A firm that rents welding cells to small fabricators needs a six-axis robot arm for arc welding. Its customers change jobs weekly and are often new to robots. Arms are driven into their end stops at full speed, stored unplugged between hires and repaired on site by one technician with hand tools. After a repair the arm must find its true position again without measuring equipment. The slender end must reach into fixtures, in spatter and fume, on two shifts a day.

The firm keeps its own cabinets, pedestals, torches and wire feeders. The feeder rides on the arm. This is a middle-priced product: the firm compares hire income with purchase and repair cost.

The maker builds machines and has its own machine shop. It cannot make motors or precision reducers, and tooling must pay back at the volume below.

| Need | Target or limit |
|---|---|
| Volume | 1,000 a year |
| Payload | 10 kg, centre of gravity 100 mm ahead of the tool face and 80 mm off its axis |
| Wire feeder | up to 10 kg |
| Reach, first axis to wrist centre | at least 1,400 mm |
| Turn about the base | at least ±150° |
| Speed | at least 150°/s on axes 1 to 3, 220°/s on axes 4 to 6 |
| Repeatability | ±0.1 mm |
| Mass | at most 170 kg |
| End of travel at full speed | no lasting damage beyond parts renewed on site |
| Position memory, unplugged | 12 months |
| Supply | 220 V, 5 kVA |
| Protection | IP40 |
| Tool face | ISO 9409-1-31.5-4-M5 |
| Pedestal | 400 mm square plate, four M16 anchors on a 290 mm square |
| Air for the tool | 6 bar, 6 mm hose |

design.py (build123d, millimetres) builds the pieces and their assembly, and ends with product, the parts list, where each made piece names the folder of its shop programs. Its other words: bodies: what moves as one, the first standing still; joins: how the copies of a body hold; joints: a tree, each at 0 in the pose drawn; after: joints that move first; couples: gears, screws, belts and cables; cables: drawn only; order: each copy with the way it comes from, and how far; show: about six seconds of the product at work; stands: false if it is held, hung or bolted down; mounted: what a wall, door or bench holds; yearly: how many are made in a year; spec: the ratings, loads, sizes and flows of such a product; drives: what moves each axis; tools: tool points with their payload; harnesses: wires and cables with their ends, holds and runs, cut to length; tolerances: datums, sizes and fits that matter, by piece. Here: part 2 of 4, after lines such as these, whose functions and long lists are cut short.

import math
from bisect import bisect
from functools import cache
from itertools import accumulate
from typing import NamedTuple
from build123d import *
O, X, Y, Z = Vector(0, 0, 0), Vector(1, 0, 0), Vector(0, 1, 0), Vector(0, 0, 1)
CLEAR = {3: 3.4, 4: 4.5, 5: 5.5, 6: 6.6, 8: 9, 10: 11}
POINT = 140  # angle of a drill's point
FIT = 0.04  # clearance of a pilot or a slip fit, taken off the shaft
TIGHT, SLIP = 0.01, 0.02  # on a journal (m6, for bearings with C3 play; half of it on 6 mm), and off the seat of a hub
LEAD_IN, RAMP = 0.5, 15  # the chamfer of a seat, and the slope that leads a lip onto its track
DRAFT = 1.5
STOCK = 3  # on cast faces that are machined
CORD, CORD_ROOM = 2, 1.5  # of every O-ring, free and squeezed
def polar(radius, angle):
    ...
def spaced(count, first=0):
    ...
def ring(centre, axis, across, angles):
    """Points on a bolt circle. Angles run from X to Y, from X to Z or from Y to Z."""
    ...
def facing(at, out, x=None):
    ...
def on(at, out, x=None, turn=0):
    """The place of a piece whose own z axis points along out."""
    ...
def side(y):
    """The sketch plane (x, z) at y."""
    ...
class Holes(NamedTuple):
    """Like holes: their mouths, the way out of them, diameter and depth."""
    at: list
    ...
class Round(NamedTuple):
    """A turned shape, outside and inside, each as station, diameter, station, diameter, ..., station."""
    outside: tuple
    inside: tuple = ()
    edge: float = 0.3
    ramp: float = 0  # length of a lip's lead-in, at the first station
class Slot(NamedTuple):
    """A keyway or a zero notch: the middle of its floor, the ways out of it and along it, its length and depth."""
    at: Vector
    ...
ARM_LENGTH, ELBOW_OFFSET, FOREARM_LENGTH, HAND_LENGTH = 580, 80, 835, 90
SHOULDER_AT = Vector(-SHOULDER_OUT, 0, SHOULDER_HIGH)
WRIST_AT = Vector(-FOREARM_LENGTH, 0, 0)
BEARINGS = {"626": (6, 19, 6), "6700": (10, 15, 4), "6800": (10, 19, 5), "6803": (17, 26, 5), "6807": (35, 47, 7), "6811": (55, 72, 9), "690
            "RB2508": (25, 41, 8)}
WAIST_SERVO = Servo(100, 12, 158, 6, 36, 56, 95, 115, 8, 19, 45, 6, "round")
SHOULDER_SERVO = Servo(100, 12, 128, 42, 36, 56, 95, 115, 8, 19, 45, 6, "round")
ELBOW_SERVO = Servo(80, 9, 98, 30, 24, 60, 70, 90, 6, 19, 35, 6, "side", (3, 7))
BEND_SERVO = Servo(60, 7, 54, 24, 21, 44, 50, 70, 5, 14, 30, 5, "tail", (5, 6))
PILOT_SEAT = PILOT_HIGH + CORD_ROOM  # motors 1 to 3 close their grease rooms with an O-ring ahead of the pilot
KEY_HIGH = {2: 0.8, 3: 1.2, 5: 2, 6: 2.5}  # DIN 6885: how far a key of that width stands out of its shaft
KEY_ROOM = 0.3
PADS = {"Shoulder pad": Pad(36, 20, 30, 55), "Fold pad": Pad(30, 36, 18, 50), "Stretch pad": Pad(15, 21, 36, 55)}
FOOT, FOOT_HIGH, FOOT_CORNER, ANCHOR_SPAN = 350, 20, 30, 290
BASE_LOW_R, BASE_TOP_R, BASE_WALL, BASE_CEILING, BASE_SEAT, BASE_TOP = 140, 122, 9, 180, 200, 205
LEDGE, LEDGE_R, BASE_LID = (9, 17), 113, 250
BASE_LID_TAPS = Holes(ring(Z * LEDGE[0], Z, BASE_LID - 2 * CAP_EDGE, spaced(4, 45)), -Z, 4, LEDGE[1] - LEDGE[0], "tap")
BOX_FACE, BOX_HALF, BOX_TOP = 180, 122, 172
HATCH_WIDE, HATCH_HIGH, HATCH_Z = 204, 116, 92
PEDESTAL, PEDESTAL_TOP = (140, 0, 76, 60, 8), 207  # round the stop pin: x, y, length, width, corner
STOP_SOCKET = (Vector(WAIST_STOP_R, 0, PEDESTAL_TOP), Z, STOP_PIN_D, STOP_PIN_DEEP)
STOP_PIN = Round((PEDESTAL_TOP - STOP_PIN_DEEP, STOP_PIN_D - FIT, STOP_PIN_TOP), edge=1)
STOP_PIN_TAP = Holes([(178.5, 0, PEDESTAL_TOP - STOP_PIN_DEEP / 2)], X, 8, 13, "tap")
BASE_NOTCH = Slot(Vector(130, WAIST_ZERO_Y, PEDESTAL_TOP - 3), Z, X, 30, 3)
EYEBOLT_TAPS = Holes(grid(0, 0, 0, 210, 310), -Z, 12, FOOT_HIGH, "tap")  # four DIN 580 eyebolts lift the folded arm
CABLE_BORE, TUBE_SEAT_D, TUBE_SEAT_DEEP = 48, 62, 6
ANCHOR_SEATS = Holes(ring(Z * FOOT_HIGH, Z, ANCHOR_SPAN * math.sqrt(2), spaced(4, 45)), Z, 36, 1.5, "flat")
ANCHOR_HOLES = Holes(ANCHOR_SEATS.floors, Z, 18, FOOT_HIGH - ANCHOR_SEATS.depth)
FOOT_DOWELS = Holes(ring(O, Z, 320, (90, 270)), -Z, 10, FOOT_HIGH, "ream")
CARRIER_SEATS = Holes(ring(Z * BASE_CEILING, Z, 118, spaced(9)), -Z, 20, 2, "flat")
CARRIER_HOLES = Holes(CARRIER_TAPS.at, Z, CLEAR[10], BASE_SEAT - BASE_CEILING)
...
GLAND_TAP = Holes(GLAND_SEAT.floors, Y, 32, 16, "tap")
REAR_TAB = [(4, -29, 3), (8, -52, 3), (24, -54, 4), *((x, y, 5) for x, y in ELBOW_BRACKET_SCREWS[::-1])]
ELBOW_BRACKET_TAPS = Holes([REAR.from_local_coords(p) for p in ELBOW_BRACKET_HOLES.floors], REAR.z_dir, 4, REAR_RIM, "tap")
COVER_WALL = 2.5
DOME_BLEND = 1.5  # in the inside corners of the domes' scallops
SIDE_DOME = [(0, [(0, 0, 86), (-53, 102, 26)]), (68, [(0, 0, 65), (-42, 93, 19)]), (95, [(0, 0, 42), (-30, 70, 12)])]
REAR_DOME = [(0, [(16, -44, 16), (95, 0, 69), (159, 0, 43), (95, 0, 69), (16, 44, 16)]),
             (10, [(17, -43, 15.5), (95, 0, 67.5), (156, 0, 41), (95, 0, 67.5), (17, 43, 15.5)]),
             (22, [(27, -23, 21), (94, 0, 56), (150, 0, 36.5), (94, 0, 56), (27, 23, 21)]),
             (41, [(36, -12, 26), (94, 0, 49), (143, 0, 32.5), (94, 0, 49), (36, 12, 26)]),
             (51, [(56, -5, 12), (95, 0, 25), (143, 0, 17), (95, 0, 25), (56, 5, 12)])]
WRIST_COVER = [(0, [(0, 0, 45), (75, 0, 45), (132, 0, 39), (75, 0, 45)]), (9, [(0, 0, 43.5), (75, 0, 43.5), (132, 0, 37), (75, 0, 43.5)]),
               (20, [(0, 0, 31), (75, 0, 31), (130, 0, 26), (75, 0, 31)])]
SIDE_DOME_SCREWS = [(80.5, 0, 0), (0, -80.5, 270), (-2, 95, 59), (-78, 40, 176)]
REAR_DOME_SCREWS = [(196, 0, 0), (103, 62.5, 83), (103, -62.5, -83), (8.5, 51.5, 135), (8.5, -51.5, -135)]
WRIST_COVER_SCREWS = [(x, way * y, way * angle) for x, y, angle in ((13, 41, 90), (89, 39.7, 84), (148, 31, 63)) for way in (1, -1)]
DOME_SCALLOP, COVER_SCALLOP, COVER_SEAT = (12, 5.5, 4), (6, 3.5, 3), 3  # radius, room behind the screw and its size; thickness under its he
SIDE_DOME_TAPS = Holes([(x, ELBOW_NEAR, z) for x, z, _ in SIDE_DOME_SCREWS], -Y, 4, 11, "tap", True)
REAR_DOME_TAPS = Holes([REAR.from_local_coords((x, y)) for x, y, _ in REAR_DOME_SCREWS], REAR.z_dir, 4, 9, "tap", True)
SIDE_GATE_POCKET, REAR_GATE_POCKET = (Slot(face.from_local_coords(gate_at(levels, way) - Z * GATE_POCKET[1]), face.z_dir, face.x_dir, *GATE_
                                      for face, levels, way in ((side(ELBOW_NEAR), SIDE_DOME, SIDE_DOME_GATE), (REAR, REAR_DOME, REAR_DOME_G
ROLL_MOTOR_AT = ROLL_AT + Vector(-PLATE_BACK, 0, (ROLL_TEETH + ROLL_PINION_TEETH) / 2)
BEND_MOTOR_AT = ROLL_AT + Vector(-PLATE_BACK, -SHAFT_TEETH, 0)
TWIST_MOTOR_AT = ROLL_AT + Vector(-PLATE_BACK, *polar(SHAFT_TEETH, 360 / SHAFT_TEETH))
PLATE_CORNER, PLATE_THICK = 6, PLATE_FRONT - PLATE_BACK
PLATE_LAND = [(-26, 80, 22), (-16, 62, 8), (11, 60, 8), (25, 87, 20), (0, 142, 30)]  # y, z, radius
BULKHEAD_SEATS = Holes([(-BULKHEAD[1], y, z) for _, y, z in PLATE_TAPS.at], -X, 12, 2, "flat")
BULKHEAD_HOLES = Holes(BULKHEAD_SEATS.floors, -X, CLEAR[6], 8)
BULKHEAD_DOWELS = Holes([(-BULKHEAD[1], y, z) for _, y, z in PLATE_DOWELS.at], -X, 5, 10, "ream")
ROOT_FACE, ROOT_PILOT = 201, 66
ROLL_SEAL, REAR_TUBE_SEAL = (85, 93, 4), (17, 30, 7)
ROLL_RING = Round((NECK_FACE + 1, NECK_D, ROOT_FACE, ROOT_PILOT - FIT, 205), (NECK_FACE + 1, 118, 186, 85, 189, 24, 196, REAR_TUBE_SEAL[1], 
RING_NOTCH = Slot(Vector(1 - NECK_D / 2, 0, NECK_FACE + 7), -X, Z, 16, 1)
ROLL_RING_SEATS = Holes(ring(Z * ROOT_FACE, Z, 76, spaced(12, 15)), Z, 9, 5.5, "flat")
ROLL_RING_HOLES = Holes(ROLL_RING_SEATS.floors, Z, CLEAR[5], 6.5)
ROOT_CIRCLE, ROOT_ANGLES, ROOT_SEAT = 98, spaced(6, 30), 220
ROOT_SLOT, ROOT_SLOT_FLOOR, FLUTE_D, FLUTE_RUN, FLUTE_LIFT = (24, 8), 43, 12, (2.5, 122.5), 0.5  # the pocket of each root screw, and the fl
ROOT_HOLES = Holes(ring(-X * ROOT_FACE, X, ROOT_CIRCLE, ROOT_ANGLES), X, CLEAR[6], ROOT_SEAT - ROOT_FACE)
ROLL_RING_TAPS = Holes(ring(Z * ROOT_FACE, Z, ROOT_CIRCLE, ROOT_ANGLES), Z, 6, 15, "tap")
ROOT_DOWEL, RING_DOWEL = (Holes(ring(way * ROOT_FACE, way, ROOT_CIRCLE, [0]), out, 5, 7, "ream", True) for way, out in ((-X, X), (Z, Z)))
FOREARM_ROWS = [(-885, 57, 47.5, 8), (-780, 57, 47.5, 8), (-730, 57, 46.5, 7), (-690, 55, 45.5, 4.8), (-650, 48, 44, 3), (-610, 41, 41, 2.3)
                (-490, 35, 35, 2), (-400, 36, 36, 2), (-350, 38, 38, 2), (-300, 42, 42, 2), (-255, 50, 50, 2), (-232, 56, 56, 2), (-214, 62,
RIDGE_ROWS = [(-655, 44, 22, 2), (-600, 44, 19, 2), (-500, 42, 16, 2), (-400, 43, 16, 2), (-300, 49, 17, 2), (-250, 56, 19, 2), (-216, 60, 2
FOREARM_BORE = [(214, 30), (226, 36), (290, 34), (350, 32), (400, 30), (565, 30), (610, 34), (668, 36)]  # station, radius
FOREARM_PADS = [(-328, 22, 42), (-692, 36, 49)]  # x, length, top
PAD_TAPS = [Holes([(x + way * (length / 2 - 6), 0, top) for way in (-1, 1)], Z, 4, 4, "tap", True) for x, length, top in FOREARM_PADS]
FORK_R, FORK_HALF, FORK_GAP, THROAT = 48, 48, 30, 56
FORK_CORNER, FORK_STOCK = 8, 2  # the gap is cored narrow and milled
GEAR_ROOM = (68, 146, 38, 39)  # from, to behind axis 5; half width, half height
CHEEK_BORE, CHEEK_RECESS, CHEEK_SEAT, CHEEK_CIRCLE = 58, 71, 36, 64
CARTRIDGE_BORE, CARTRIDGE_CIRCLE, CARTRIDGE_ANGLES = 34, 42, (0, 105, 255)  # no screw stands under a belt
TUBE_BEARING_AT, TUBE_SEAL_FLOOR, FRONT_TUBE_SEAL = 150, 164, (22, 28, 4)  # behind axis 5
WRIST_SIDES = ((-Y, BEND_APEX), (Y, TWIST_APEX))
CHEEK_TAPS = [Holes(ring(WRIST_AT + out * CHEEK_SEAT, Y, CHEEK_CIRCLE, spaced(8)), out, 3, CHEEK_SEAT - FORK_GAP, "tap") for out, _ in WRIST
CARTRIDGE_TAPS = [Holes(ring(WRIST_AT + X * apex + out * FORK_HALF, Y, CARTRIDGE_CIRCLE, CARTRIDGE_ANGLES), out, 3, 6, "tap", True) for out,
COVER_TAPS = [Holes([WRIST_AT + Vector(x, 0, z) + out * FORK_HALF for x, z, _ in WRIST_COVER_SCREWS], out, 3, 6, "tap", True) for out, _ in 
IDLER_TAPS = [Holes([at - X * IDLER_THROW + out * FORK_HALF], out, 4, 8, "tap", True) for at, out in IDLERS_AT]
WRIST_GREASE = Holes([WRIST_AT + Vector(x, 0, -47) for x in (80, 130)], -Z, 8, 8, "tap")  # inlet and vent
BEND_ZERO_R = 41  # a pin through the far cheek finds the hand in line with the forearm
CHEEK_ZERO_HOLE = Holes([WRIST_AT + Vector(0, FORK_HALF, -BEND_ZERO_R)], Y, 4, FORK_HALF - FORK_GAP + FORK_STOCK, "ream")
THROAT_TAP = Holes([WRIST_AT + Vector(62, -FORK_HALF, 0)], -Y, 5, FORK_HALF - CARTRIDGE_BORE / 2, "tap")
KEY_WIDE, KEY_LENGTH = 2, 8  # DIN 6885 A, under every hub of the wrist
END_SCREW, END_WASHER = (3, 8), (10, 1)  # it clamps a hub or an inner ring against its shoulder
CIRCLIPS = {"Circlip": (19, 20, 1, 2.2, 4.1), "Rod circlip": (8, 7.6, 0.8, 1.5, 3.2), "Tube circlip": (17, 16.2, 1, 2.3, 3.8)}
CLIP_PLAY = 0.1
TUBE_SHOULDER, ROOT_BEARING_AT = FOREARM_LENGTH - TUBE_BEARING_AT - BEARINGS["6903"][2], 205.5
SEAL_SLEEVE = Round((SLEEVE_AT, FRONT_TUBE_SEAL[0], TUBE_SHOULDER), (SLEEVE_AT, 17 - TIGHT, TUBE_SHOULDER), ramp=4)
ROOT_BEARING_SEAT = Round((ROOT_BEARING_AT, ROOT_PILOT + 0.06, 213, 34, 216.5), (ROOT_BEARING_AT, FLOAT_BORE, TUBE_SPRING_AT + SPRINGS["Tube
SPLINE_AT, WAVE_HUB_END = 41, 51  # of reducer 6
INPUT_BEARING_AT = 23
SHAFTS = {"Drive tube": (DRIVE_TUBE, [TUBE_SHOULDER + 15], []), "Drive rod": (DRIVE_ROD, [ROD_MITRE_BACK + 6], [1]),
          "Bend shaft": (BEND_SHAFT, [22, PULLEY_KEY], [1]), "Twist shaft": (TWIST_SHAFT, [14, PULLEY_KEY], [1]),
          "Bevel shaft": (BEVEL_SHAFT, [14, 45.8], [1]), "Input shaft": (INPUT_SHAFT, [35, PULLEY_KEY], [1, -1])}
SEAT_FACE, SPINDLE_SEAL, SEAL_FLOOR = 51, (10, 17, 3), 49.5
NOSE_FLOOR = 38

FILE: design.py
# keyed mitre gears of module 1, each against a shoulder: teeth, face width, bore, hub, mounting distance, set screw and its station
MITRES = {"Tube mitre": (30, 6, 17, 25, 28, 4, 22), "Bend mitre": (30, 6, 8, 22, 28, 4, 22), "Twist mitre": (20, 4.5, 8, 16, 20, 3, 15)}

# ---- Axis 5: flat strain-wave unit of size 20 (70 x 29.7)
BEND_FACE, BEND_SEAL = 15.3, (46, 54, 4)
BEND_CASE = Round((BEND_FACE + 2, CHEEK_BORE - FIT, CHEEK_SEAT, 70, 45), (BEND_FACE + 2, BEND_SEAL[1], BEND_FACE + 6, 46.4, 28, 54.4, 43, 56, 45))
BEND_OUTPUT = Round((BEND_FACE, 40 - FIT, BEND_FACE + 2, BEND_SEAL[0], 28.2, 54, 42.5), (BEND_FACE, 16, INPUT_BEARING_AT, 19, 30, 50.4, 42.5))
BEND_WAVE = Round((29, 10, 30, 16, 36.5, 50, 42.5), (29, 8, 40, 26, 42.5), 0.2)
SWING_R, SWING_HALF, NOSE_D, NOSE_END, NOSE_BORE = 34, 29, 60, 60, 55
SWING_ROOM_D, SWING_ROOM_FLOOR, SWING_RECESS = 44, -7, (59.5, 16.8)
SWING_CIRCLE, SWING_ANGLES = 34, spaced(8, -112.5)[:6]  # the bevel shaft lies over the other two
SWING_HOLES = Holes(ring(Y * SWING_ROOM_FLOOR, Y, SWING_CIRCLE, SWING_ANGLES), Y, CLEAR[5], BEND_FACE + SWING_ROOM_FLOOR)
BEND_OUTPUT_TAPS = Holes(ring(Z * BEND_FACE, Z, SWING_CIRCLE, SWING_ANGLES), -Z, 5, 9, "tap", True)
SWING_ZERO_HOLE = Holes([(0, SWING_HALF, -BEND_ZERO_R)], Y, 4, 8, "ream", True)

# ---- Axis 6: strain-wave set of size 14 with the long cup (14 N m lasting, 30 peak), behind a crossed-roller bearing
TWIST_ZERO = Vector(polar(1, 67.5))  # a stepped blade lies in the notches of nose and flange at the zero of axis 6
NOSE_NOTCH = Slot(Vector(2 - NOSE_END, TWIST_ZERO.X * 29, -TWIST_ZERO.Y * 29), -X, Vector(0, TWIST_ZERO.X, -TWIST_ZERO.Y), 7, 2)
FLANGE_NOTCH = Slot(TWIST_ZERO * 21 + Z * 83, -Z, TWIST_ZERO, 6, 3)
SPLINE_D, SPLINE_FACE, NOSE_CIRCLE = 50, 47, 44  # CSG-14-2A
CUP_BOSS, CUP_BORE, CUP_FLOOR, CUP_FACE, CUP_CIRCLE, CUP_DOWEL = 23, 11, 62.1, 64.5, 17, polar(9.25, 30)  # CSG-14-2A
TWIST_SPLINE = Round((SPLINE_AT, SPLINE_D - SLIP, SPLINE_FACE, 38, 49), (SPLINE_AT, 36, 49), 0.2)
TWIST_OUTPUT = Round((SPLINE_AT + 0.5, 35.6, 62.8, CUP_BOSS, CUP_FACE), (SPLINE_AT + 0.5, 34.2, CUP_FLOOR, CUP_BORE, CUP_FACE), 0.2)
TWIST_WAVE = Round((SPLINE_AT, 14, 42, 33.8, 48, 14, WAVE_HUB_END), (SPLINE_AT, 8, WAVE_HUB_END), 0.2)
CASE_FOOT, CASE_CIRCLE, CUP_ROOM, TWIST_SEAL = 57, 50, 38.5, (28, 37, 4)
(OUTPUT_BORE, OUTPUT_D, _), OUTPUT_BACK, OUTPUT_FRONT = BEARINGS["RB2508"], 67, 75
SPLINE_RING = Round((SPLINE_AT + 0.5, NOSE_BORE - SLIP, CASE_FOOT), (SPLINE_AT + 0.5, SPLINE_D, SPLINE_FACE, CUP_ROOM, CASE_FOOT))
TWIST_CASE = Round((CASE_FOOT, NOSE_BORE - SLIP, NOSE_END, 44, 79.5), (CASE_FOOT, OUTPUT_D, OUTPUT_FRONT, TWIST_SEAL[1], 79.5))
THRUST_SLEEVE = Round((CASE_FOOT, OUTPUT_D - FIT, OUTPUT_BACK), (CASE_FOOT, CUP_ROOM, OUTPUT_BACK), 0.2)  # faced to suit, so that it nips the outer ring
CUP_WASHER = Round((CUP_FLOOR - 3, 24.5, CUP_FLOOR), (CUP_FLOOR - 3, 9, CUP_FLOOR), 0.2)
TOOL_FLANGE = Round((62.5, CUP_BORE - SLIP, OUTPUT_BACK + 0.5, OUTPUT_BORE + TIGHT, OUTPUT_FRONT, TWIST_SEAL[0], 80, 40, HAND_LENGTH), (62.5, 0, 84, 20, HAND_LENGTH))  # ISO 9409-1-31.5-4-M5
RING_FACE = TOOL_FLANGE.outside[2]  # the output ring's spigot seats on the flange, and its rim holds the inner ring
FLANGE_SHIM = (OUTPUT_BORE, TWIST_SEAL[0], 0.2)  # on that rim: picked from 0.1 to 0.3 in steps of 0.02, until it just nips the inner ring
OUTPUT_RING = Round((CUP_FACE, CUP_BOSS, 65, TWIST_SEAL[0], OUTPUT_BACK - FLANGE_SHIM[2], 24.8, RING_FACE), (CUP_FACE, CUP_BORE, RING_FACE), 0.2)


def nose_holes(station, depth, d=CLEAR[3], kind="drill"):
    return Holes(ring(Z * station, Z, NOSE_CIRCLE, spaced(8, 22.5)), Z, d, depth, kind)


def cup_holes(start, end):
    """For the screws and the dowel that join cup and tool flange."""
    return Holes(ring(Z * end, Z, CUP_CIRCLE, spaced(6)), Z, CLEAR[4], end - start), Holes([(*CUP_DOWEL, end)], Z, 3, end - start, "ream")


NOSE_TAPS = Holes(ring(-X * NOSE_FLOOR, X, NOSE_CIRCLE, spaced(8, 22.5)), -X, 3, 6, "tap", True)
NOSE_SEAT_HOLES, SPLINE_HOLES = nose_holes(SPLINE_AT, SPLINE_AT - NOSE_FLOOR), nose_holes(SPLINE_FACE, SPLINE_FACE - SPLINE_AT)
SPLINE_RING_SEATS, SPLINE_RING_HOLES = nose_holes(CASE_FOOT, 6, 6.5, "flat"), nose_holes(CASE_FOOT, CASE_FOOT - SPLINE_FACE)
TWIST_CASE_HOLES = Holes(ring(Z * NOSE_END, Z, CASE_CIRCLE, spaced(8)), Z, CLEAR[3], NOSE_END - CASE_FOOT)
SPLINE_RING_TAPS = Holes(TWIST_CASE_HOLES.floors, Z, 3, 6, "tap", True)
TOOL_TAPS = Holes(ring(Z * HAND_LENGTH, Z, 31.5, spaced(4, 45)), Z, 5, 6, "tap", True)
TOOL_DOWEL = Holes(ring(Z * HAND_LENGTH, Z, 31.5, [0]), Z, 5, 6, "ream", True)
FLANGE_TAPS = Holes(ring(Z * TOOL_FLANGE.outside[2], Z, CUP_CIRCLE, spaced(6)), -Z, 4, 10, "tap", True)
FLANGE_DOWEL = Holes([(*CUP_DOWEL, TOOL_FLANGE.outside[2])], -Z, 3, 5, "ream", True)

# ---- Seals and fittings
SEALS = {"Waist": (160, 176, 8), "Shoulder": (130, 144, 8), "Elbow": (94, 106, 7), "Roll": ROLL_SEAL, "Bend": BEND_SEAL, "Tube": TUBE_SEAL,
         "Rear tube": REAR_TUBE_SEAL, "Front tube": FRONT_TUBE_SEAL, "Spindle": SPINDLE_SEAL, "Swing": (35, 47, 5), "Flange": TWIST_SEAL}
FILLER_PLUG = Round((-10, 12, 0, 24, 1.5))
AIR_FITTING = Round((-10, 14, 0, 15, 10, 11, 12), (-10, 6, 12))
GLAND = Round((-8, 32, 0, 32.5, 7, 37, 24), (-8, 24, 1, 15.5, 12, SADDLES["Arm saddle"][0], 24), 0.5)  # its throat grips the wires, and its mouth the conduit
OUTLET_FLANGE, OUTLET_BEND, OUTLET_PIPE, OUTLET_GRIP = Round((0, 84, 6), (0, 50, 4, 34, 6)), 52, 40, 14
OUTLET_MOUTH = Vector(OUTLET_BEND, 0, OUTLET_FLANGE.outside[-1] + OUTLET_BEND)
OUTLET_HOLES = Holes(ring(Z * OUTLET_FLANGE.outside[-1], Z, OUTLET_CIRCLE, spaced(4, 45)), Z, CLEAR[4], OUTLET_FLANGE.outside[-1])
BUSH_BORE, BUSH_D, BUSH_OUT, BUSH_IN = 35, 46, 18, 14  # the rounded mouth under the cable tube
TUBE_LINER = Round((TUBE_FOOT + BUSH_IN, CABLE_TUBE.inside[1] + 0.08, TUBE_TOP), (TUBE_FOOT + BUSH_IN, BUSH_BORE, TUBE_TOP), 0.8)  # keeps the harness off the steel


# ---- Features that the pieces share. Each works on the part that is being built.
def steps(row):
    """(diameter, from, to) for each step of a turned outside or inside."""
    return [(row[k], row[k - 1], row[k + 1]) for k in range(1, len(row), 2)]


def contour(row, edge, way, ramp=0):
    """Points (radius, station) along an outside (way 1) or inside (way -1), with every free edge chamfered."""
    points, found = [], steps(row)
    for k, (d, start, end) in enumerate(found):
        rise = [way * (d - found[j][0]) / 2 if 0 <= j < len(found) else d for j in (k - 1, k + 1)]
        r = d / 2
        points += [(r - way * edge, start), (r, start + edge)] if d and rise[0] > edge else [(r, start)]
        points += [(r, end - edge), (r - way * edge, end)] if d and rise[1] > edge else [(r, end)]
    if ramp:
        points[:2] = [(row[1] / 2 - ramp * math.tan(math.radians(RAMP)), row[0]), (row[1] / 2, row[0] + ramp)]
    return points


def spin(points, at=O, along=Z, mode=Mode.ADD, corners=()):
    """Revolves an outline of (radius, station); corners: (point, radius) to round."""
    across = facing(at, along).x_dir
    with BuildSketch(Plane(at, x_dir=across, z_dir=across.cross(along))) as half:
        with BuildLine():
            Polyline(*points, close=True)
        make_face()
        for point, radius in corners:
            fillet(half.vertices().sort_by_distance(point)[0], radius)
    revolve(half.sketch.faces(), Axis(at, along), mode=mode)


def turned(shape, at=O, along=Z, mode=Mode.ADD):
    inside = shape.inside or (shape.outside[0], 0, shape.outside[-1])
    spin(contour(shape.outside, shape.edge, 1, shape.ramp) + contour(inside, shape.edge, -1)[::-1], at, along, mode)


def rod(at, along, d, start, end, mode=Mode.ADD):
    add(Solid.make_cylinder(d / 2, end - start, facing(Vector(at) + along * start, along)), mode=mode)


def boss(at, along, d, start, end, mode=Mode.ADD, taper=2 * DRAFT):
    """A drafted round boss, d across at its end."""
    root = d / 2 + (end - start) * math.tan(math.radians(taper))
    add(Solid.make_cone(root, d / 2, end - start, facing(Vector(at) + along * start, along)), mode=mode)


def seat(mouth, out, d, depth):
    """A machined bore with its lead-in."""
    r = d / 2
    spin([(0, -depth), (r, -depth), (r, -LEAD_IN), (r + LEAD_IN, 0), (0, 0)], Vector(mouth), out, Mode.SUBTRACT)


def face_off(at, out, wide, high, deep=2 * STOCK):
    """Takes the stock off a cast face."""
    with Locations(facing(at, out)):
        Box(wide, high, deep, align=(Align.CENTER, Align.CENTER, Align.MIN), mode=Mode.SUBTRACT)


def drill(*groups):
    for holes in groups:
        r, core = holes.d / 2, holes.core / 2
        if holes.blind:
            tip = holes.drilled + core / math.tan(math.radians(POINT / 2))
            end = [(r, holes.depth), (core, holes.depth), (core, holes.drilled), (0, tip)]
        else:
            depth = holes.depth + LEAD_IN * (holes.kind != "flat")
            end = [(r, depth), (0, depth)]
        half = Face(Wire.make_polygon([(x, 0, -z) for x, z in dict.fromkeys([(0, -LEAD_IN), (r, -LEAD_IN), *end])]))
        tool = Solid.revolve(half, 360, Axis.Z)
        add([tool.moved(on(p, holes.out)) for p in holes.at], mode=Mode.SUBTRACT)


def mill_slots(*slots):
    for slot in slots:
        with BuildSketch(facing(slot.at, slot.out, slot.along)) as outline:
            SlotOverall(slot.length, slot.wide)
        extrude(outline.sketch, slot.depth + LEAD_IN, mode=Mode.SUBTRACT)


def keyway_top(bore, key):
    return bore / 2 + KEY_HIGH[key] + KEY_ROOM


def keyway(bore, key, start, end):
    """A DIN 6885 keyway along a hub's bore, on +x."""
    face_off(Z * (start + end) / 2, X, key, end - start, keyway_top(bore, key))


def hexagon(flats, start, end, mode=Mode.ADD):
    with BuildSketch(Plane.XY.offset(start)) as outline:
        RegularPolygon(flats / 2, 6, major_radius=False)
    extrude(outline.sketch, end - start, mode=mode)


def six_flats(flats, start, end):
    for out in ring(O, Z, 2, spaced(6, 30)):
        with Locations(facing(out * flats / 2 + Z * (start + end) / 2, out, Z)):
            Box(end - start, flats, STOCK, align=(Align.CENTER, Align.CENTER, Align.MIN), mode=Mode.SUBTRACT)


def clip_groove(name, station):
    """The groove of a circlip that bears on what begins at that station."""
    d, groove, thick, *_ = CIRCLIPS[name]
    start, free = station - thick - CLIP_PLAY, d - groove / 2
    spin([(groove / 2, start), (free, start), (free, station), (groove / 2, station)], mode=Mode.SUBTRACT)


def hull(corners, inset=0):
    """The face inside a band drawn round circles (x, y, radius), listed anticlockwise; a negative radius is a hollow."""
    circles = [(Vector(x, y), r - inset) for x, y, r in corners]
    pairs = list(zip(circles, circles[1:] + circles[:1]))
    ways = [math.degrees(math.atan2((b - a).Y, (b - a).X) - math.acos((p - q) / (b - a).length)) for (a, p), (b, q) in pairs]
    edges = []
    for k, ((a, p), (b, q)) in enumerate(pairs):
        sweep = (ways[k] - ways[k - 1]) % 360 - 360 * (p < 0)
        edges.append(Edge.make_three_point_arc(*(a + Vector(polar(p, ways[k] - sweep * part)) for part in (1, 0.5, 0))))
        edges.append(Edge.make_line(a + Vector(polar(p, ways[k])), b + Vector(polar(q, ways[k]))))
    return Face(Wire(edges))


def oblong(x, y, wide, high, radius):
    """The corners of a rounded rectangle."""
    return [(x + u * (wide / 2 - radius), y + v * (high / 2 - radius), radius) for u, v in ((-1, -1), (1, -1), (1, 1), (-1, 1))]


def drafted(corners, plane, root, end, mode=Mode.ADD, inset=0, taper=DRAFT):
    """A prism with draft between two offsets of a plane; it has its size at the end and grows toward the root."""
    grow = abs(end - root) * math.tan(math.radians(taper))
    loft([plane.offset(root) * hull(corners, inset - grow), plane.offset(end) * hull(corners, inset)], ruled=True, mode=mode)


def slab(points, radius, plane, amount, mode=Mode.ADD):
    """A polygon with round corners, extruded."""
    with BuildSketch(plane) as outline:
        with BuildLine():
            FilletPolyline(*points, radius=radius, close=True)
        make_face()
    extrude(outline.sketch, amount, dir=plane.z_dir, mode=mode)


def section(x, half, low, mid, high, power):
    """The outline of a link across x; power 2 is an ellipse and 8 nearly square. Both halves lean in from the parting y = 0."""
    edges, slope = [], math.tan(math.radians(DRAFT)) * min(power - 2, 1)
    for way in (1, -1):
        fine = []
        for k in range(401):
            c, s = polar(1, 180 * k / 400)
            out = half * abs(s) ** (2 / power) if 0 < k < 400 else 0
            reach = (high - mid if c > 0 else mid - low) - slope * out
            fine.append(Vector(x, way * out, mid + reach * math.copysign(abs(c) ** (2 / power), c)))
        run = [0, *accumulate((b - a).length for a, b in zip(fine, fine[1:]))]
        spots = [(bisect(run, run[-1] * k / 20) - 1, run[-1] * k / 20) for k in range(1, 20)]
        points = [fine[0], *(fine[i] + (fine[i + 1] - fine[i]) * ((s - run[i]) / (run[i + 1] - run[i])) for i, s in spots), fine[-1]]
        ends = [Vector(0, turn * way, -slope).normalized() * (run[-1] / 20) for turn in (1, -1)]
        edges.append(Edge.make_spline(points, ends, parameters=list(range(21)), scale=False))
    return Wire(edges)


def sculpted(rows, count):
    """A smooth solid through rows, lofted at even steps on curves that never overshoot them."""
    rates = [[(v - u) / (b[0] - a[0]) for u, v in zip(a, b)] for a, b in zip(rows, rows[1:])]
    slopes = [rates[0], *([2 * p * q / (p + q) if p * q > 0 else 0 for p, q in zip(a, b)] for a, b in zip(rates, rates[1:])), rates[-1]]
    wires, stations = [], [row[0] for row in rows]
    for i in range(count):
        x = stations[0] + i * (stations[-1] - stations[0]) / (count - 1)
        k = min(bisect(stations, x), len(rows) - 1) - 1
        h = stations[k + 1] - stations[k]
        t = (x - stations[k]) / h
        wires.append(section(*((1 + 2 * t) * (1 - t) ** 2 * a + t * (1 - t) ** 2 * h * p + t * t * (3 - 2 * t) * b + t * t * (t - 1) * h * q
                               for a, b, p, q in zip(rows[k], rows[k + 1], slopes[k], slopes[k + 1]))))
    return Solid.make_loft(wires)


def centred(rows):
    return [(x, half, -high, 0, high, power) for x, half, high, power in rows]


# ---- Castings: the skin and the room as they are cast, then the piece as it is machined
@cache
def base_skin():
    with BuildPart() as skin:
        drafted(oblong(0, 0, FOOT, FOOT, FOOT_CORNER), Plane.XY, -STOCK, FOOT_HIGH)
        top = (BASE_TOP_R, BASE_TOP - STOCK)
        root, toe = (BASE_LOW_R - 2, FOOT_HIGH + 1), BASE_LOW_R + 14
        spin([(0, 0), (toe, 0), (toe, FOOT_HIGH - 1), root, top, (96, top[1]), (90, BASE_TOP + STOCK), (0, BASE_TOP + STOCK)], corners=[(top, 10), (root, 8)])
        with BuildPart() as box:
            drafted(oblong(BOX_FACE / 2 + 2, 0, BOX_FACE, 2 * BOX_HALF, 8), Plane.XY, -STOCK, BOX_TOP, taper=1.1)
            fillet(box.edges().group_by(Axis.Z)[-1], 6)
        drafted(oblong(*PEDESTAL), Plane.XY, BOX_TOP - 5, PEDESTAL_TOP)
    return skin.part


@cache
def base_room():
    with BuildPart() as room:
        mouth, top, (low, high) = BASE_LOW_R - BASE_WALL, (BASE_TOP_R - BASE_WALL + 2, BASE_CEILING), LEDGE
        spin([(0, -STOCK), (mouth, -STOCK), (mouth - 1, low), (LEDGE_R, low), (LEDGE_R + 2, high), (mouth - 2, high), top, (0, BASE_CEILING)], corners=[(top, 14)])
        extrude(Plane.YZ * hull(oblong(0, HATCH_Z - 1, 2 * (BOX_HALF - BASE_WALL), BOX_TOP - BASE_WALL - FOOT_HIGH + 1, 12)), BOX_FACE - 14)
        extrude(Plane.YZ * hull(oblong(0, HATCH_Z, HATCH_WIDE, HATCH_HIGH, 6)), BOX_FACE + 12)
        rod(O, Z, CABLE_BORE, BASE_CEILING - 1, BASE_TOP + 2 * STOCK)
    return room.part


BASE_SEATS = [(Z * BASE_TOP, Z, 160, BASE_TOP - BASE_SEAT), (Z * BASE_SEAT, Z, TUBE_SEAT_D, TUBE_SEAT_DEEP)]


def make_base():
    with BuildPart() as base:
        add(base_skin())
        add(base_room(), mode=Mode.SUBTRACT)
        for at, out in ((O, -Z), (X * BOX_FACE, X)):
            face_off(at, out, 2 * FOOT, 2 * FOOT, 4 * STOCK)
        face_off(Z * BASE_TOP, Z, 190, 190)
        for bore in (*BASE_SEATS, STOP_SOCKET):
            seat(*bore)
        mill_slots(BASE_NOTCH)
        drill(ANCHOR_SEATS, ANCHOR_HOLES, FOOT_DOWELS, CARRIER_SEATS, CARRIER_HOLES, PANEL_TAPS, BASE_LID_TAPS, EYEBOLT_TAPS, STOP_PIN_TAP,
              DRAIN_SEAT, *DRAIN_WAYS, DRAIN_TAP, INLET_SEAT, INLET_TAP)
    return base.part


def shoulder_plane(y):
    return Plane(SHOULDER_AT + Y * y, x_dir=X, z_dir=-Y)


@cache
def turret_skin():
    with BuildPart() as gusset:
        slab(GUSSET, 4, shoulder_plane(BARREL_FAR), BARREL_FAR - GUSSET_FOOT)
        spin([(BARREL_R - 1, GUSSET_FOOT), (2 * BARREL_R, GUSSET_FOOT), (2 * BARREL_R, GUSSET_NEAR), (GUSSET_KNEE_R, GUSSET_NEAR)], SHOULDER_AT, Y, Mode.SUBTRACT)
    with BuildPart() as skin:
        rim, root, crown = (SKIRT_R - 0.4, DECK), (DRUM_R, DECK), (DRUM_R - 1.2, DRUM_TOP)
        spin([(0, SKIRT_LOW), (SKIRT_R - 1.5, SKIRT_LOW), (SKIRT_R, TURRET_PARTING), rim, root, crown, (0, DRUM_TOP)], corners=[(rim, 6), (crown, 6)])
        drafted(oblong(WAIST_MOTOR_AT.X, WAIST_MOTOR_AT.Y, WAIST_SERVO.frame, WAIST_SERVO.frame, 12), Plane.XY, TURRET_PARTING, WAIST_MOTOR_SEAT + STOCK)
        drafted(oblong(BRANCH_SADDLE_AT.X, BRANCH_SADDLE_AT.Y + 6, 20, 16, 3), Plane.XY, TURRET_PARTING, DRUM_TOP)
        boss(O, Z, DRUM_BOSS_D, DRUM_TOP - 5, DRUM_PAD + STOCK)
        for level in (LUG_UNDERSIDE, DECK - 1):
            drafted(oblong(*WAIST_LUG), Plane.XY, TURRET_PARTING, level, inset=abs(level - TURRET_PARTING) * math.tan(math.radians(DRAFT)))
        # shoulder barrel on its cheek, with the rib behind it
        slab(CHEEK, 4, shoulder_plane(RIB_Y[1] + 2), RIB_Y[1] - BARREL_NEAR - 5)
        slab(CHEEK_POCKET, 6, shoulder_plane(RIB_Y[0]), RIB_Y[0] - BARREL_NEAR, Mode.SUBTRACT)
        slab(RIB, 5, shoulder_plane(RIB_Y[1]), RIB_Y[1] - RIB_Y[0])
        lip = (BARREL_R - 1, BARREL_NEAR)
        seam = [(SEAM_R + step * SEAM_WIDE / 2, BARREL_NEAR + SEAM_WIDE * (not step)) for step in (-1, 0, 1)]
        spin([(0, BARREL_NEAR), *seam, lip, (BARREL_R + 0.5, BARREL_FAR), (0, BARREL_FAR)], SHOULDER_AT, Y, corners=[(seam[1], 0.8), (lip, 2)])
        drafted(oblong(0, 0, SHOULDER_SERVO.frame + 2, SHOULDER_SERVO.frame + 2, 8), shoulder_plane(0), -BARREL_NEAR - 1, STOCK - SHOULDER_MOTOR_SEAT, taper=15)
        x, z = ZERO_LUG_AT
        extrude(shoulder_plane(ZERO_LUG_Y[1]) * hull([(x, z - 22, 19), (x, z + 1, 10)]), ZERO_LUG_Y[1] - ZERO_LUG_Y[0])
        # abutments behind the stop pads, and the seat of the bracket on the rear one
        half = PADS["Shoulder pad"].wide / 2
        front, rear = ([tuple(shoulder_plane(0).to_local_coords((place * Pos(x, 0, z)).position))[:2]
                        for x, z in ((-half, 0), (half, 0), (half, -ABUTMENT_THICK), (-half, -ABUTMENT_THICK))] for place in SHOULDER_PADS)
        for outline in (front, rear[:2] + COLUMN_FOOT):
            slab(outline, 2, shoulder_plane(ABUTMENT_FAR), ABUTMENT_FAR - RIB_Y[1] + 1)
        add(gusset.part)
        x, y, z = TURRET_BRACKET_AT
        drafted(oblong(x, z + BRACKET_ROW - 2, 40, BRACKET_FOOT, 5), side(0), 1 - ABUTMENT_FAR, -y - STOCK)
    return skin.part

@cache
def turret_rooms():
    """The grease rooms of axes 1 and 2."""
    with BuildPart() as waist:
        skirt, pilot, top = SKIRT_BORE / 2 - STOCK, WAIST_PILOT / 2 - STOCK, (DRUM_ROOM_R, DRUM_CEILING)
        spin([(0, SKIRT_LOW - 1), (skirt, SKIRT_LOW - 1), (skirt, WAIST_FLANGE[1] - STOCK), (pilot, WAIST_FLANGE[1] - STOCK), (pilot, WAIST_PILOT_TOP - STOCK),
              (DRUM_ROOM_R, WAIST_PILOT_TOP - STOCK), top, (0, DRUM_CEILING)], corners=[(top, 4)])
        rod((WAIST_MOTOR_AT.X, WAIST_MOTOR_AT.Y, 0), Z, PINION_ROOM, DECK + 1, WAIST_MOTOR_SEAT + 2 * STOCK)
        rod((WAIST_MOTOR_AT.X, WAIST_MOTOR_AT.Y, 0), Z, *PINION_WELL, DECK + 2)
        for centre, d in ((O, DRUM_BOSS_D), (WAIST_MOTOR_TAPS.at[0], TAP_BOSS_D)):
            boss((centre.X, centre.Y, 0), -Z, d, -DRUM_CEILING - 1, -DRUM_BOSS_FACE, Mode.SUBTRACT)
    with BuildPart() as shoulder:
        turned(Round((SHOULDER_MOTOR_SEAT - 2 * STOCK, SHOULDER_THROAT, SHOULDER_ROOM, SHOULDER_PILOT - 2 * STOCK, SHOULDER_SEAT + STOCK,
                      SHOULDER_RECESS - 2 * STOCK, BARREL_FAR + 2 * STOCK), edge=2), SHOULDER_AT, Y)
    return waist.part, shoulder.part


TURRET_BORES = {"skirt": (Z * SKIRT_LOW, -Z, SKIRT_BORE, WAIST_FLANGE[1] - SKIRT_LOW),
                "waist pilot": (Z * WAIST_FLANGE[1], -Z, WAIST_PILOT, WAIST_PILOT_TOP - WAIST_FLANGE[1]),
                "waist motor": (WAIST_MOTOR_AT, Z, WAIST_SERVO.pilot, PILOT_SEAT), "seal": (Z * DRUM_PAD, Z, *TUBE_SEAL[1:]),
                "bearing": (Z * DRUM_BOSS_FACE, -Z, BEARINGS["6811"][1], CENTRE_BEARING[1] - DRUM_BOSS_FACE),
                "shoulder motor": (SHOULDER_AT + Y * SHOULDER_MOTOR_SEAT, -Y, SHOULDER_SERVO.pilot, PILOT_SEAT),
                "recess": (SHOULDER_AT + Y * BARREL_FAR, Y, SHOULDER_RECESS, BARREL_FAR - SHOULDER_SEAT),
                "shoulder pilot": (SHOULDER_AT + Y * SHOULDER_SEAT, Y, SHOULDER_PILOT, 18)}


def make_turret():
    with BuildPart() as turret:
        add(turret_skin())
        add(turret_rooms(), mode=Mode.SUBTRACT)
        face_off(WAIST_MOTOR_AT, Z, 110, 110)
        face_off(Z * DRUM_PAD, Z, DRUM_BOSS_D + 4, DRUM_BOSS_D + 4)
        face_off(SHOULDER_AT + Y * SHOULDER_MOTOR_SEAT, -Y, 120, 120)
        face_off(TURRET_BRACKET_AT + Z * BRACKET_ROW, Y, 60, 50)
        face_off(BRANCH_SADDLE_AT, -Y, 30, 70)
        for bore in TURRET_BORES.values():
            seat(*bore)
        rod(O, Z, TUBE_PASSAGE, DRUM_BOSS_FACE, DRUM_PAD, Mode.SUBTRACT)
        mill_slots(TURRET_NOTCH)
        drill(CENTRE_RELIEF, TURRET_TAPS, TURRET_DOWEL, LUG_HOLE, WAIST_MOTOR_TAPS, SHOULDER_MOTOR_TAPS, SHOULDER_CASE_TAPS, *SHOULDER_PAD_TAPS, ZERO_HOLE,
              OUTLET_TAPS, TURRET_BRACKET_TAPS, BRANCH_SADDLE_TAPS, WAIST_GREASE, SHOULDER_GREASE)
    return turret.part


@cache
def arm_skin():
    with BuildPart() as skin:
        extrude(side(ARM_PARTING) * hull(ARM_OUTLINE, -1), ARM_PARTING - ARM_NEAR)
        draft(skin.faces().filter_by(Axis.Y, reverse=True), side(ARM_PARTING), DRAFT)
        mirror(about=side(ARM_PARTING))
        rims = skin.edges().group_by(Axis.Y)
        fillet(rims[0] + rims[-1], ARM_EDGE)
        for (z, _), d in zip(ARM_HUBS, HUB_CAPS):
            boss(Z * z, Y, d, ARM_FAR - 4, ARM_PAD + STOCK)
        boss(ARM_COVER_AT, Y, ARM_COVER, ARM_FAR - ARM_PAD - 4, STOCK)
        for x, _, z in ARM_SADDLES_AT:
            drafted(oblong(x, z, SADDLES["Arm saddle"][1] + 11, SADDLE_WIDE + 4, 5), side(0), 4 - ARM_FAR, -ARM_PAD - STOCK, taper=2 * DRAFT)
        small, large = STOP_BLOCK_CORNERS
        loft([side(y) * hull(oblong(*size, small)[:3] + oblong(*size, large)[3:]) for y, size in zip((ARM_NEAR + 1, STOP_BLOCK_FACE), STOP_BLOCK)], ruled=True)
        fillet(skin.edges().group_by(Axis.Y)[0], 2)
        drafted(oblong(*ELBOW_LUG), side(0), -ARM_NEAR - 1, STOCK - ELBOW_LUG_FACE)
        drafted(FOLD_BLOCK, side(0), -ARM_NEAR - 4, -FOLD_BLOCK_FACE)
        for y in EAR_FACES:
            drafted([(x, ARM_LENGTH + z, r) for (x, z), r in ((EAR_ROOT, 14), (ELBOW_ZERO_AT, 8))], side(0), -ARM_PARTING, -y,
                    inset=abs(y - ARM_PARTING) * math.tan(math.radians(DRAFT)))
    return skin.part


@cache
def arm_room():
    with BuildPart() as room:
        extrude(side(ARM_FAR - ARM_WALL) * hull(ARM_OUTLINE, ARM_WALL - 1), ARM_FAR - ARM_NEAR - 2 * ARM_WALL)
        rims = room.edges().group_by(Axis.Y)
        fillet(rims[0] + rims[-1], 5)
        for (z, r), d in zip(ARM_HUBS, HUB_OPENINGS):
            boss(Z * z, Y, 2 * r, ARM_NEAR, HUB_FLOOR, Mode.SUBTRACT, 45)
            rod(Z * z, Y, d, ARM_PARTING, ARM_PAD + 2 * STOCK)
        for z in ARM_RIBS:
            drafted(oblong(0, z, 200, ARM_RIB_THICK, 2), side(0), -ARM_NEAR, 1 - ARM_RIB_TOP, Mode.SUBTRACT)
        rod(ARM_COVER_AT, Y, ARM_WINDOW, ARM_PARTING - ARM_PAD, 2 * STOCK)
    return room.part


ARM_SEATS = [(Y * ARM_NEAR, -Y, 130, HUB_SEAT - ARM_NEAR), (Y * ARM_NEAR + Z * ARM_LENGTH, -Y, 94, HUB_SEAT - ARM_NEAR)]
ARM_RING_SEATS = [(Vector(0, HUB_SEAT, z), -Y, FACE_RINGS["Hub"] + 2 * CORD, CORD_ROOM) for z, _ in ARM_HUBS]
# the seats of both pads, and the side of the fold block that passes the skirt: each face at its foot, and its width
STOP_FACES = [(facing((at.X, LUG_FOOT, at.Z), out, Y.cross(out)), wide) for at, out, wide in (
    *((place.position, Plane(place).z_dir, PADS[name].wide + 12) for name, place in ELBOW_PADS.items()),
    (Vector(12, 0, ARM_LENGTH - FOLD_STOP_R + PADS["Fold pad"].wide / 2), Z, 54))]


def make_upper_arm():
    with BuildPart() as arm:
        add(arm_skin())
        add(arm_room(), mode=Mode.SUBTRACT)
        face_off((0, ARM_PAD, ARM_LENGTH / 2), Y, 200, 2 * ARM_LENGTH)
        inner, outer = (ELBOW_STOP_R + way * ELBOW_LUG_WIDE / 2 for way in (-1, 1))
        spin([(inner - 10, ELBOW_LUG_FACE - 2 * STOCK), (outer + 10, ELBOW_LUG_FACE - 2 * STOCK), (outer + 10, LUG_FOOT), (outer, LUG_FOOT), (outer, ELBOW_LUG_FACE),
              (inner, ELBOW_LUG_FACE), (inner, LUG_FOOT), (inner - 10, LUG_FOOT)], Z * ARM_LENGTH, Y, Mode.SUBTRACT)
        for plane, wide in STOP_FACES:
            with Locations(plane):
                Box(wide, LUG_FOOT, 10, align=(Align.CENTER, Align.MAX, Align.MIN), mode=Mode.SUBTRACT)
        for bore in ARM_SEATS:
            seat(*bore)
        for mouth, out, d, depth in ARM_RING_SEATS:
            rod(mouth, -out, d, 0, depth, Mode.SUBTRACT)
        drill(SHOULDER_HUB_SEATS, ELBOW_HUB_SEATS, SHOULDER_HUB_HOLES, ELBOW_HUB_HOLES, HUB_GREASE, *CAP_TAPS, ARM_COVER_TAPS, ARM_SADDLE_TAPS,
              *ELBOW_PAD_TAPS, ARM_ZERO_HOLE, EAR_HOLE)
    return arm.part


def behind_rear(offset):
    """Cuts away all that lies behind the slanted rear face."""
    with Locations(REAR.offset(offset)):
        Box(600, 300, 200, align=(Align.CENTER, Align.CENTER, Align.MIN), mode=Mode.SUBTRACT)


@cache
def elbow_skin():
    with BuildPart() as skin:
        add(sculpted(ELBOW_ROWS, 35))
        rod(ROLL_AT, -X, NECK_D, 128, NECK_FACE + STOCK)
        near, far = ELBOW_NEAR - STOCK, ELBOW_RIM + STOCK
        spin([(0, near + 6), (ELBOW_NEAR_R, near + 6), (ELBOW_R, 0), (ELBOW_R - 2, far), (0, far)], O, Y)
        drafted(SIDE_DOME[0][1], side(0), 0, -near, inset=-0.5)
        boss((ELBOW_ZERO_AT[0], 0, ELBOW_ZERO_AT[1]), Y, 16, 0, far, taper=DRAFT)
        for way in (1, -1):
            drafted(FACET, side(0), way * 30, -way * near, taper=14)
        drafted(REAR_DOME[0][1], REAR, STOCK + 1, -REAR_RIM, inset=1, taper=8)
        for x, half, top in FEEDER_BOSSES:
            drafted([(x, -half, 8.5), (x, 0, 9.5), (x, half, 8.5), (x, 0, 9.5)], Plane.XY, top - 30, top + 2, taper=0)
        drafted(oblong(7 - NECK_FACE, ELBOW_OFFSET - 2, 12, 18, 2), side(0), 55, NECK_D / 2 + 2)
        drafted(FOLD_LUG, side(0), -FOLD_LUG_Y[0], -FOLD_LUG_Y[1])
        for y, wide, high in BACK_PAD:
            drafted(oblong(y, 0, wide, high, 5), Plane.YZ, ELBOW_R - 8, BACK_PAD_FACE + 2)
        behind_rear(STOCK)
    return skin.part


@cache
def elbow_room():
    with BuildPart() as room:
        add(sculpted(ELBOW_ROOM_ROWS, 20))
        near, far = (ELBOW_NEAR_R - ELBOW_WALL, ELBOW_NEAR + 15), (ELBOW_R - ELBOW_WALL - 2, ELBOW_SEAT + 4)
        spin([(0, near[1]), near, (ELBOW_R - ELBOW_WALL, 0), far, (0, far[1])], O, Y, corners=[(near, 4), (far, 4)])
        behind_rear(-REAR_RIM)
        extrude(REAR.offset(-REAR_RIM - 8) * hull(REAR_DOME[0][1], 8), REAR_RIM + 8 + 2 * STOCK)
        extrude(side(ELBOW_NEAR + 22) * hull(SIDE_DOME[0][1], 11), 22 + 2 * STOCK)
        for at in REAR_DOME_TAPS.at:
            rod(at, REAR.z_dir, 13, -20, 3 * STOCK, Mode.SUBTRACT)
        extrude(REAR.offset(-REAR_RIM) * hull(REAR_TAB), REAR_RIM + 3 * STOCK, mode=Mode.SUBTRACT)
        for holes in FEEDER_TAPS[1:]:
            for at in holes.at:
                rod(at, -Z, 14, 0, 14, Mode.SUBTRACT)
        # the hump over reducer 3, and its grease room
        turned(Round((ELBOW_MOTOR_SEAT - STOCK, 108, ELBOW_MOTOR_SEAT + 2, 2 * ELBOW_HUMP_R, ELBOW_SEAT - 19, 2 * ELBOW_HUMP_R + 20, ELBOW_FAR), edge=1.5), O, Y, Mode.SUBTRACT)
        turned(Round((0, ELBOW_THROAT, ELBOW_ROOM, ELBOW_PILOT - 2 * STOCK, ELBOW_SEAT + STOCK, ELBOW_RECESS - 2 * STOCK, ELBOW_FAR,
                      ELBOW_SKIRT, ELBOW_RIM + 2 * STOCK), edge=2), O, Y)
        rod(ELBOW_GREASE.at[0], Z, 16, 0, ELBOW_R - ELBOW_HUMP_R + 2, Mode.SUBTRACT)
        with Locations(STRETCH_ABUTMENT * Pos(-PADS["Stretch pad"].wide / 2, 0, 0)):
            Box(30, 30, 60, align=(Align.MIN, Align.CENTER, Align.MIN), mode=Mode.SUBTRACT)
        # room for the flange of motor 5
        extrude(Plane.YZ.offset(-BULKHEAD[0] - 1) * hull(oblong(BEND_MOTOR_AT.Y, BEND_MOTOR_AT.Z, BEND_SERVO.frame, BEND_SERVO.frame, PLATE_CORNER), -STOCK), 28)
        # the bulkhead that carries the motor plate and shuts the gear room
        with Locations((-sum(BULKHEAD) / 2, 0, ELBOW_OFFSET)):
            Box(BULKHEAD[1] - BULKHEAD[0], 200, 300, mode=Mode.SUBTRACT)
        extrude(Plane.YZ.offset(-BULKHEAD[0]) * hull(PLATE_LAND), BULKHEAD[0] - PLATE_FRONT + 2, mode=Mode.SUBTRACT)
        gears = [(at.Y, at.Z, 16) for at in (BEND_MOTOR_AT, ROLL_AT, TWIST_MOTOR_AT)]
        extrude(Plane.YZ.offset(-BULKHEAD[1] - 1) * hull(gears), 16)
        rod(ROLL_MOTOR_AT, -X, 52, 0, 24)
        rod(ROLL_AT, -X, NECK_BORE - 2 * STOCK, 110, NECK_FACE + 2 * STOCK)
    return room.part


ELBOW_BORES = {"neck": (ROLL_AT - X * NECK_FACE, -X, NECK_BORE, 34), "motor": (Y * ELBOW_MOTOR_SEAT, -Y, ELBOW_SERVO.pilot, PILOT_SEAT),
               "pilot": (Y * ELBOW_SEAT, Y, ELBOW_PILOT, 18)}
FOLD_LUG_CUT = [(FOLD_ABUTMENT * Pos(x, 0, -FOLD_LUG_CORNER)).position for x in (PADS["Fold pad"].wide, -PADS["Fold pad"].wide / 2)]


def make_elbow_housing():
    with BuildPart() as housing:
        add(elbow_skin())
        add(elbow_room(), mode=Mode.SUBTRACT)
        behind_rear(0)
        for at, out in ((Y * ELBOW_NEAR, -Y), (Y * ELBOW_RIM, Y), (-X * NECK_FACE, -X), (X * BACK_PAD_FACE, X)):
            face_off(at, out, 400, 400)
        for x, _, top in FEEDER_BOSSES:
            face_off((x, 0, top), Z, 20, 70, 4 * STOCK)
        rod(O, Y, ELBOW_RECESS, ELBOW_SEAT, ELBOW_RIM, Mode.SUBTRACT)
        with BuildSketch(side(ELBOW_FAR)) as sweep:
            with BuildLine() as middle:
                CenterArc((0, 0), SWEEP_BORE / 2 - SWEEP_CORNER, SWEEP_ANGLES[0], SWEEP_ANGLES[1] - SWEEP_ANGLES[0])
            SlotArc(middle.edge(), 2 * SWEEP_CORNER)
        extrude(sweep.sketch, ELBOW_RIM - ELBOW_FAR, dir=Y, mode=Mode.SUBTRACT)
        extrude(side(FOLD_LUG_FLOOR) * hull([(p.X, p.Z, FOLD_LUG_CORNER) for p in FOLD_LUG_CUT]), ELBOW_RIM - FOLD_LUG_FLOOR, dir=Y, mode=Mode.SUBTRACT)
        rod(O, Y, 110, ELBOW_MOTOR_SEAT - 2 * STOCK, ELBOW_MOTOR_SEAT, Mode.SUBTRACT)
        extrude(Plane.YZ.offset(-PLATE_FRONT) * hull(PLATE_LAND, -0.5), STOCK, mode=Mode.SUBTRACT)
        for bore in ELBOW_BORES.values():
            seat(*bore)
        mill_slots(NECK_NOTCH, SIDE_GATE_POCKET, REAR_GATE_POCKET)
        drill(ELBOW_MOTOR_TAPS, ELBOW_GREASE, ELBOW_GREASE_WAY, ELBOW_CASE_TAPS, ELBOW_ZERO_HOLE, ROLL_CASE_TAPS, FILLER_TAP, ROLL_GREASE, AIR_TAP, GLAND_SEAT, GLAND_TAP,
              *FEEDER_TAPS, BACK_PAD_TAPS, SIDE_DOME_TAPS, REAR_DOME_TAPS, ELBOW_BRACKET_TAPS, BULKHEAD_SEATS, BULKHEAD_HOLES, BULKHEAD_DOWELS)
    return housing.part


@cache
def forearm_skin():
    with BuildPart() as skin:
        add(sculpted(centred(FOREARM_ROWS), 46))
        with BuildPart(mode=Mode.INTERSECT):
            for way in (1, -1):
                drafted([(WRIST_AT.X, 0, FORK_R - 1), (WRIST_AT.X + 200, 0, 90)], side(0), 0, way * (FORK_HALF + 2))
            rod(O, -X, 200, ROOT_FACE, FOREARM_LENGTH - 220)
        add(sculpted(centred(RIDGE_ROWS), 20))
        lip = (NECK_D / 2, ROOT_SEAT - 1)
        spin([(0, ROOT_FACE - STOCK), (NECK_D / 2, ROOT_FACE - STOCK), lip, (50, ROOT_SEAT + 12), (0, ROOT_SEAT + 12)], O, -X, corners=[(lip, 6)])
        for x, length, top in FOREARM_PADS:
            drafted([(x - length / 2 + 7, 0, 7), (x + length / 2 - 7, 0, 7)], Plane.XY, top - 8, top + 1.5, taper=0)
    return skin.part


def fork_gap(stock=0):
    with BuildPart() as gap:
        with Locations(WRIST_AT):
            Box(2 * (THROAT - stock), 2 * (FORK_GAP - stock), 3 * FORK_R)
        fillet(gap.edges().filter_by(Axis.Z).group_by(Axis.X)[-1], FORK_CORNER)
    return gap.part


@cache
def forearm_room():
    with BuildPart() as room:
        bore = [(r, station) for station, r in FOREARM_BORE]
        spin([(0, ROOT_FACE - 2 * STOCK), (bore[0][0], ROOT_FACE - 2 * STOCK), *bore, (0, bore[-1][1])], O, -X, corners=[(bore[-1], 8)])
        start, end, half_wide, half_high = GEAR_ROOM
        with BuildPart() as gears:
            with Locations(WRIST_AT + X * (start + end) / 2):
                Box(end - start, 2 * half_wide, 2 * half_high)
            fillet(gears.edges().filter_by(Axis.X), 14)
        add(fork_gap(FORK_STOCK))
        rod(WRIST_AT, X, FRONT_TUBE_SEAL[1] - 2 * STOCK, 0, 180)
    return room.part


def root_pocket(angle):
    """The plane on the floor of a root screw's pocket, with x toward the wrist."""
    out = Vector(0, *polar(1, angle))
    return Plane(out * ROOT_SLOT_FLOOR - X * (ROOT_SEAT + ROOT_SLOT[1] / 2), x_dir=-X, z_dir=out)


def cheek_bores(out, apex):
    return {"recess": (WRIST_AT + out * FORK_HALF, out, CHEEK_RECESS, FORK_HALF - CHEEK_SEAT),
            "cartridge": (WRIST_AT + X * apex + out * FORK_HALF, out, CARTRIDGE_BORE, FORK_HALF - GEAR_ROOM[2] + 1)}


ROOT_BORE = (-X * ROOT_FACE, X, ROOT_PILOT, ROOT_BEARING_SEAT.outside[2] - ROOT_FACE)
THROAT_BORES = [Holes([WRIST_AT + X * start], -X, d, end - start, "flat") for d, start, end in (
    (42, THROAT, THROAT + 1), (CARTRIDGE_BORE, THROAT + 1, GEAR_ROOM[0] + 1),
    (BEARINGS["6903"][1], GEAR_ROOM[1], FOREARM_LENGTH - TUBE_SHOULDER), (FRONT_TUBE_SEAL[1], FOREARM_LENGTH - TUBE_SHOULDER, TUBE_SEAL_FLOOR),
    (25, TUBE_SEAL_FLOOR, TUBE_SEAL_FLOOR + 5))]


def make_forearm():
    with BuildPart() as forearm:
        add(forearm_skin())
        add(forearm_room(), mode=Mode.SUBTRACT)
        add(fork_gap(), mode=Mode.SUBTRACT)
        face_off(-X * ROOT_FACE, X, 200, 200)
        seat(*ROOT_BORE)
        for angle in ROOT_ANGLES:
            floor = root_pocket(angle)
            with BuildSketch(floor):
                SlotOverall(*ROOT_SLOT, rotation=90)
            extrude(amount=25, mode=Mode.SUBTRACT)
            with BuildPart(mode=Mode.SUBTRACT) as flute:
                with BuildSketch(floor.offset(FLUTE_LIFT)):
                    SlotCenterPoint((sum(FLUTE_RUN) / 2, 0), (FLUTE_RUN[0], 0), FLUTE_D)
                extrude(amount=25)
                fillet(flute.faces().sort_by(Axis(O, floor.z_dir))[0].edges(), FLUTE_D / 2 - 1)
        for x, length, top in FOREARM_PADS:
            face_off((x, 0, top), Z, length + 2, 16)
        for out, apex in WRIST_SIDES:
            face_off(WRIST_AT + out * FORK_HALF, out, 420, 120)
            for bore in cheek_bores(out, apex).values():
                seat(*bore)
        rod(WRIST_AT, Y, CHEEK_BORE, -FORK_HALF, FORK_HALF, Mode.SUBTRACT)
        drill(*THROAT_BORES, ROOT_HOLES, *PAD_TAPS, *CHEEK_TAPS, *CARTRIDGE_TAPS, *COVER_TAPS, *IDLER_TAPS, WRIST_GREASE, THROAT_TAP,
              ROOT_DOWEL, CHEEK_ZERO_HOLE)
    return forearm.part

@cache
def swing_skin():
    with BuildPart() as skin:
        half = SWING_HALF + 2
        spin([(0, -half), (SWING_R - 1, -half), (SWING_R, 0), (SWING_R - 1, half), (0, half)], O, Y)
        spin([(0, 0), (NOSE_D / 2, 0), (NOSE_D / 2, NOSE_END + 2), (0, NOSE_END + 4)], O, -X)
        drafted([(0, 6 - SWING_R, 9), (0, -BEND_ZERO_R, 5)], side(0), 0, -half)
    return skin.part


SWING_BORES = {"support": (Y * SWING_HALF, Y, BEARINGS["6807"][1], 12), "room": (Y * 17, Y, SWING_ROOM_D, 17 - SWING_ROOM_FLOOR),
               "case": (-Y * SWING_HALF, -Y, SWING_RECESS[0], SWING_HALF - SWING_RECESS[1]), "output": (-Y * SWING_RECESS[1], -Y, 40, SWING_RECESS[1] - BEND_FACE),
               "nose": (-X * NOSE_END, -X, NOSE_BORE, NOSE_END - NOSE_FLOOR), "seat": (-X * NOSE_FLOOR, -X, 24, 35)}


def make_swing_housing():
    with BuildPart() as housing:
        add(swing_skin())
        for at, out in ((Y * SWING_HALF, Y), (-Y * SWING_HALF, -Y), (-X * NOSE_END, -X)):
            face_off(at, out, 140, 100)
        for bore in SWING_BORES.values():
            seat(*bore)
        mill_slots(NOSE_NOTCH)
        drill(SWING_HOLES, SWING_ZERO_HOLE, NOSE_TAPS)
    return housing.part


# ---- Moulded covers
def dome_body(levels, screws, scallop, wall=0, blend=0):
    """A cover's outside, or with a wall the room under it. Each screw stands in a scallop, whose inside corners take the blend."""
    (radius, room, _), top = scallop, levels[-1][0]
    flank = [(max(y + r for _, y, r in corners), high) for high, corners in levels]
    leans = [*(math.degrees(math.atan2(a[0] - b[0], b[1] - a[1])) for a, b in zip(flank, flank[1:])), 90]
    insets = [polar(wall / math.cos(math.radians(b - a) / 2), (a + b) / 2) for a, b in zip([-leans[0], *leans], leans)]
    with BuildPart() as dome:
        loft([Plane.XY.offset(high - down) * hull(corners, inward) for (high, corners), (inward, down) in zip(levels, insets)], ruled=True)
        creases = [e for e in dome.edges() if e.bounding_box().size.Z < 0.01 and e.center().Z > 1]
        fillet(creases, 5 - wall)
        for x, y, angle in screws:
            centre = Vector(x, y) + Vector(polar(radius - room, angle))
            with BuildPart(mode=Mode.SUBTRACT) as scoop:
                boss(centre, -Z, 2 * (radius + wall), -top - 1, 1 if wall else -COVER_SEAT, taper=2)
                if blend and not wall:
                    fillet(scoop.edges().sort_by(Axis.Z)[0], blend)
            if blend and wall:
                back = centre - Vector(polar(radius + wall, angle)) + Z * COVER_SEAT
                hollow = dome.faces().filter_by(GeomType.CONE).sort_by_distance(back)[0]
                fillet(hollow.edges().sort_by(Axis.Z)[1:], blend)
    return dome.part


def pierced(levels, screws, scallop, blend=0):
    with BuildPart() as dome:
        add(dome_body(levels, screws, scallop, blend=blend))
        for x, y, _ in screws:
            boss((x, y), -Z, CLEAR[scallop[2]], -COVER_SEAT, 0, Mode.SUBTRACT)
    return dome.part


def cover(levels, screws, scallop, blend=0):
    with BuildPart() as shell:
        add(pierced(levels, screws, scallop, blend))
        add(dome_body(levels, screws, scallop, COVER_WALL, blend), mode=Mode.SUBTRACT)
    return shell.part


def make_side_dome():
    return cover(SIDE_DOME, SIDE_DOME_SCREWS, DOME_SCALLOP, DOME_BLEND)


def make_rear_dome():
    return cover(REAR_DOME, REAR_DOME_SCREWS, DOME_SCALLOP, DOME_BLEND)


def make_wrist_cover():
    return cover(WRIST_COVER, WRIST_COVER_SCREWS, COVER_SCALLOP)


# ---- Turned pieces
def round_piece(shape, *holes):
    with BuildPart() as piece:
        turned(shape)
        drill(*holes)
    return piece.part


def bearing_seat(shape, first, *holes):
    """A seat that holds its bearings between a shoulder and a circlip."""
    with BuildPart() as piece:
        turned(shape)
        clip_groove("Circlip", first)
        drill(*holes)
    return piece.part


def diameter_at(row, station):
    return next(d for d, start, end in steps(row) if start <= station <= end)


def key_slots(name):
    shape, stations, _ = SHAFTS[name]
    deep = KEY_WIDE - KEY_HIGH[KEY_WIDE]
    return [Slot(Vector(round(diameter_at(shape.outside, station)) / 2 - deep, 0, station), X, Z, KEY_LENGTH, deep, KEY_WIDE) for station in stations]


def end_taps(name):
    shape, _, ways = SHAFTS[name]
    return [Holes([Z * shape.outside[-(way > 0)]], Z * way, *END_SCREW, "tap", True) for way in ways]


def shaft(name):
    with BuildPart() as piece:
        turned(SHAFTS[name][0])
        mill_slots(*key_slots(name))
        drill(*end_taps(name))
    return piece.part


def make_cable_tube():
    return round_piece(CABLE_TUBE)


def make_tube_liner():
    return round_piece(TUBE_LINER)


def make_stop_pin():
    return round_piece(STOP_PIN)


def make_roll_ring():
    with BuildPart() as piece:
        turned(ROLL_RING)
        drill(ROLL_RING_SEATS, ROLL_RING_HOLES, ROLL_RING_TAPS, RING_DOWEL)
        mill_slots(RING_NOTCH)
    return piece.part


def make_root_seat():
    return round_piece(ROOT_BEARING_SEAT)


def make_seal_sleeve():
    return round_piece(SEAL_SLEEVE)


def make_spline_ring():
    return round_piece(SPLINE_RING, SPLINE_RING_SEATS, SPLINE_RING_HOLES, SPLINE_RING_TAPS)


def make_twist_case():
    return round_piece(TWIST_CASE, TWIST_CASE_HOLES)
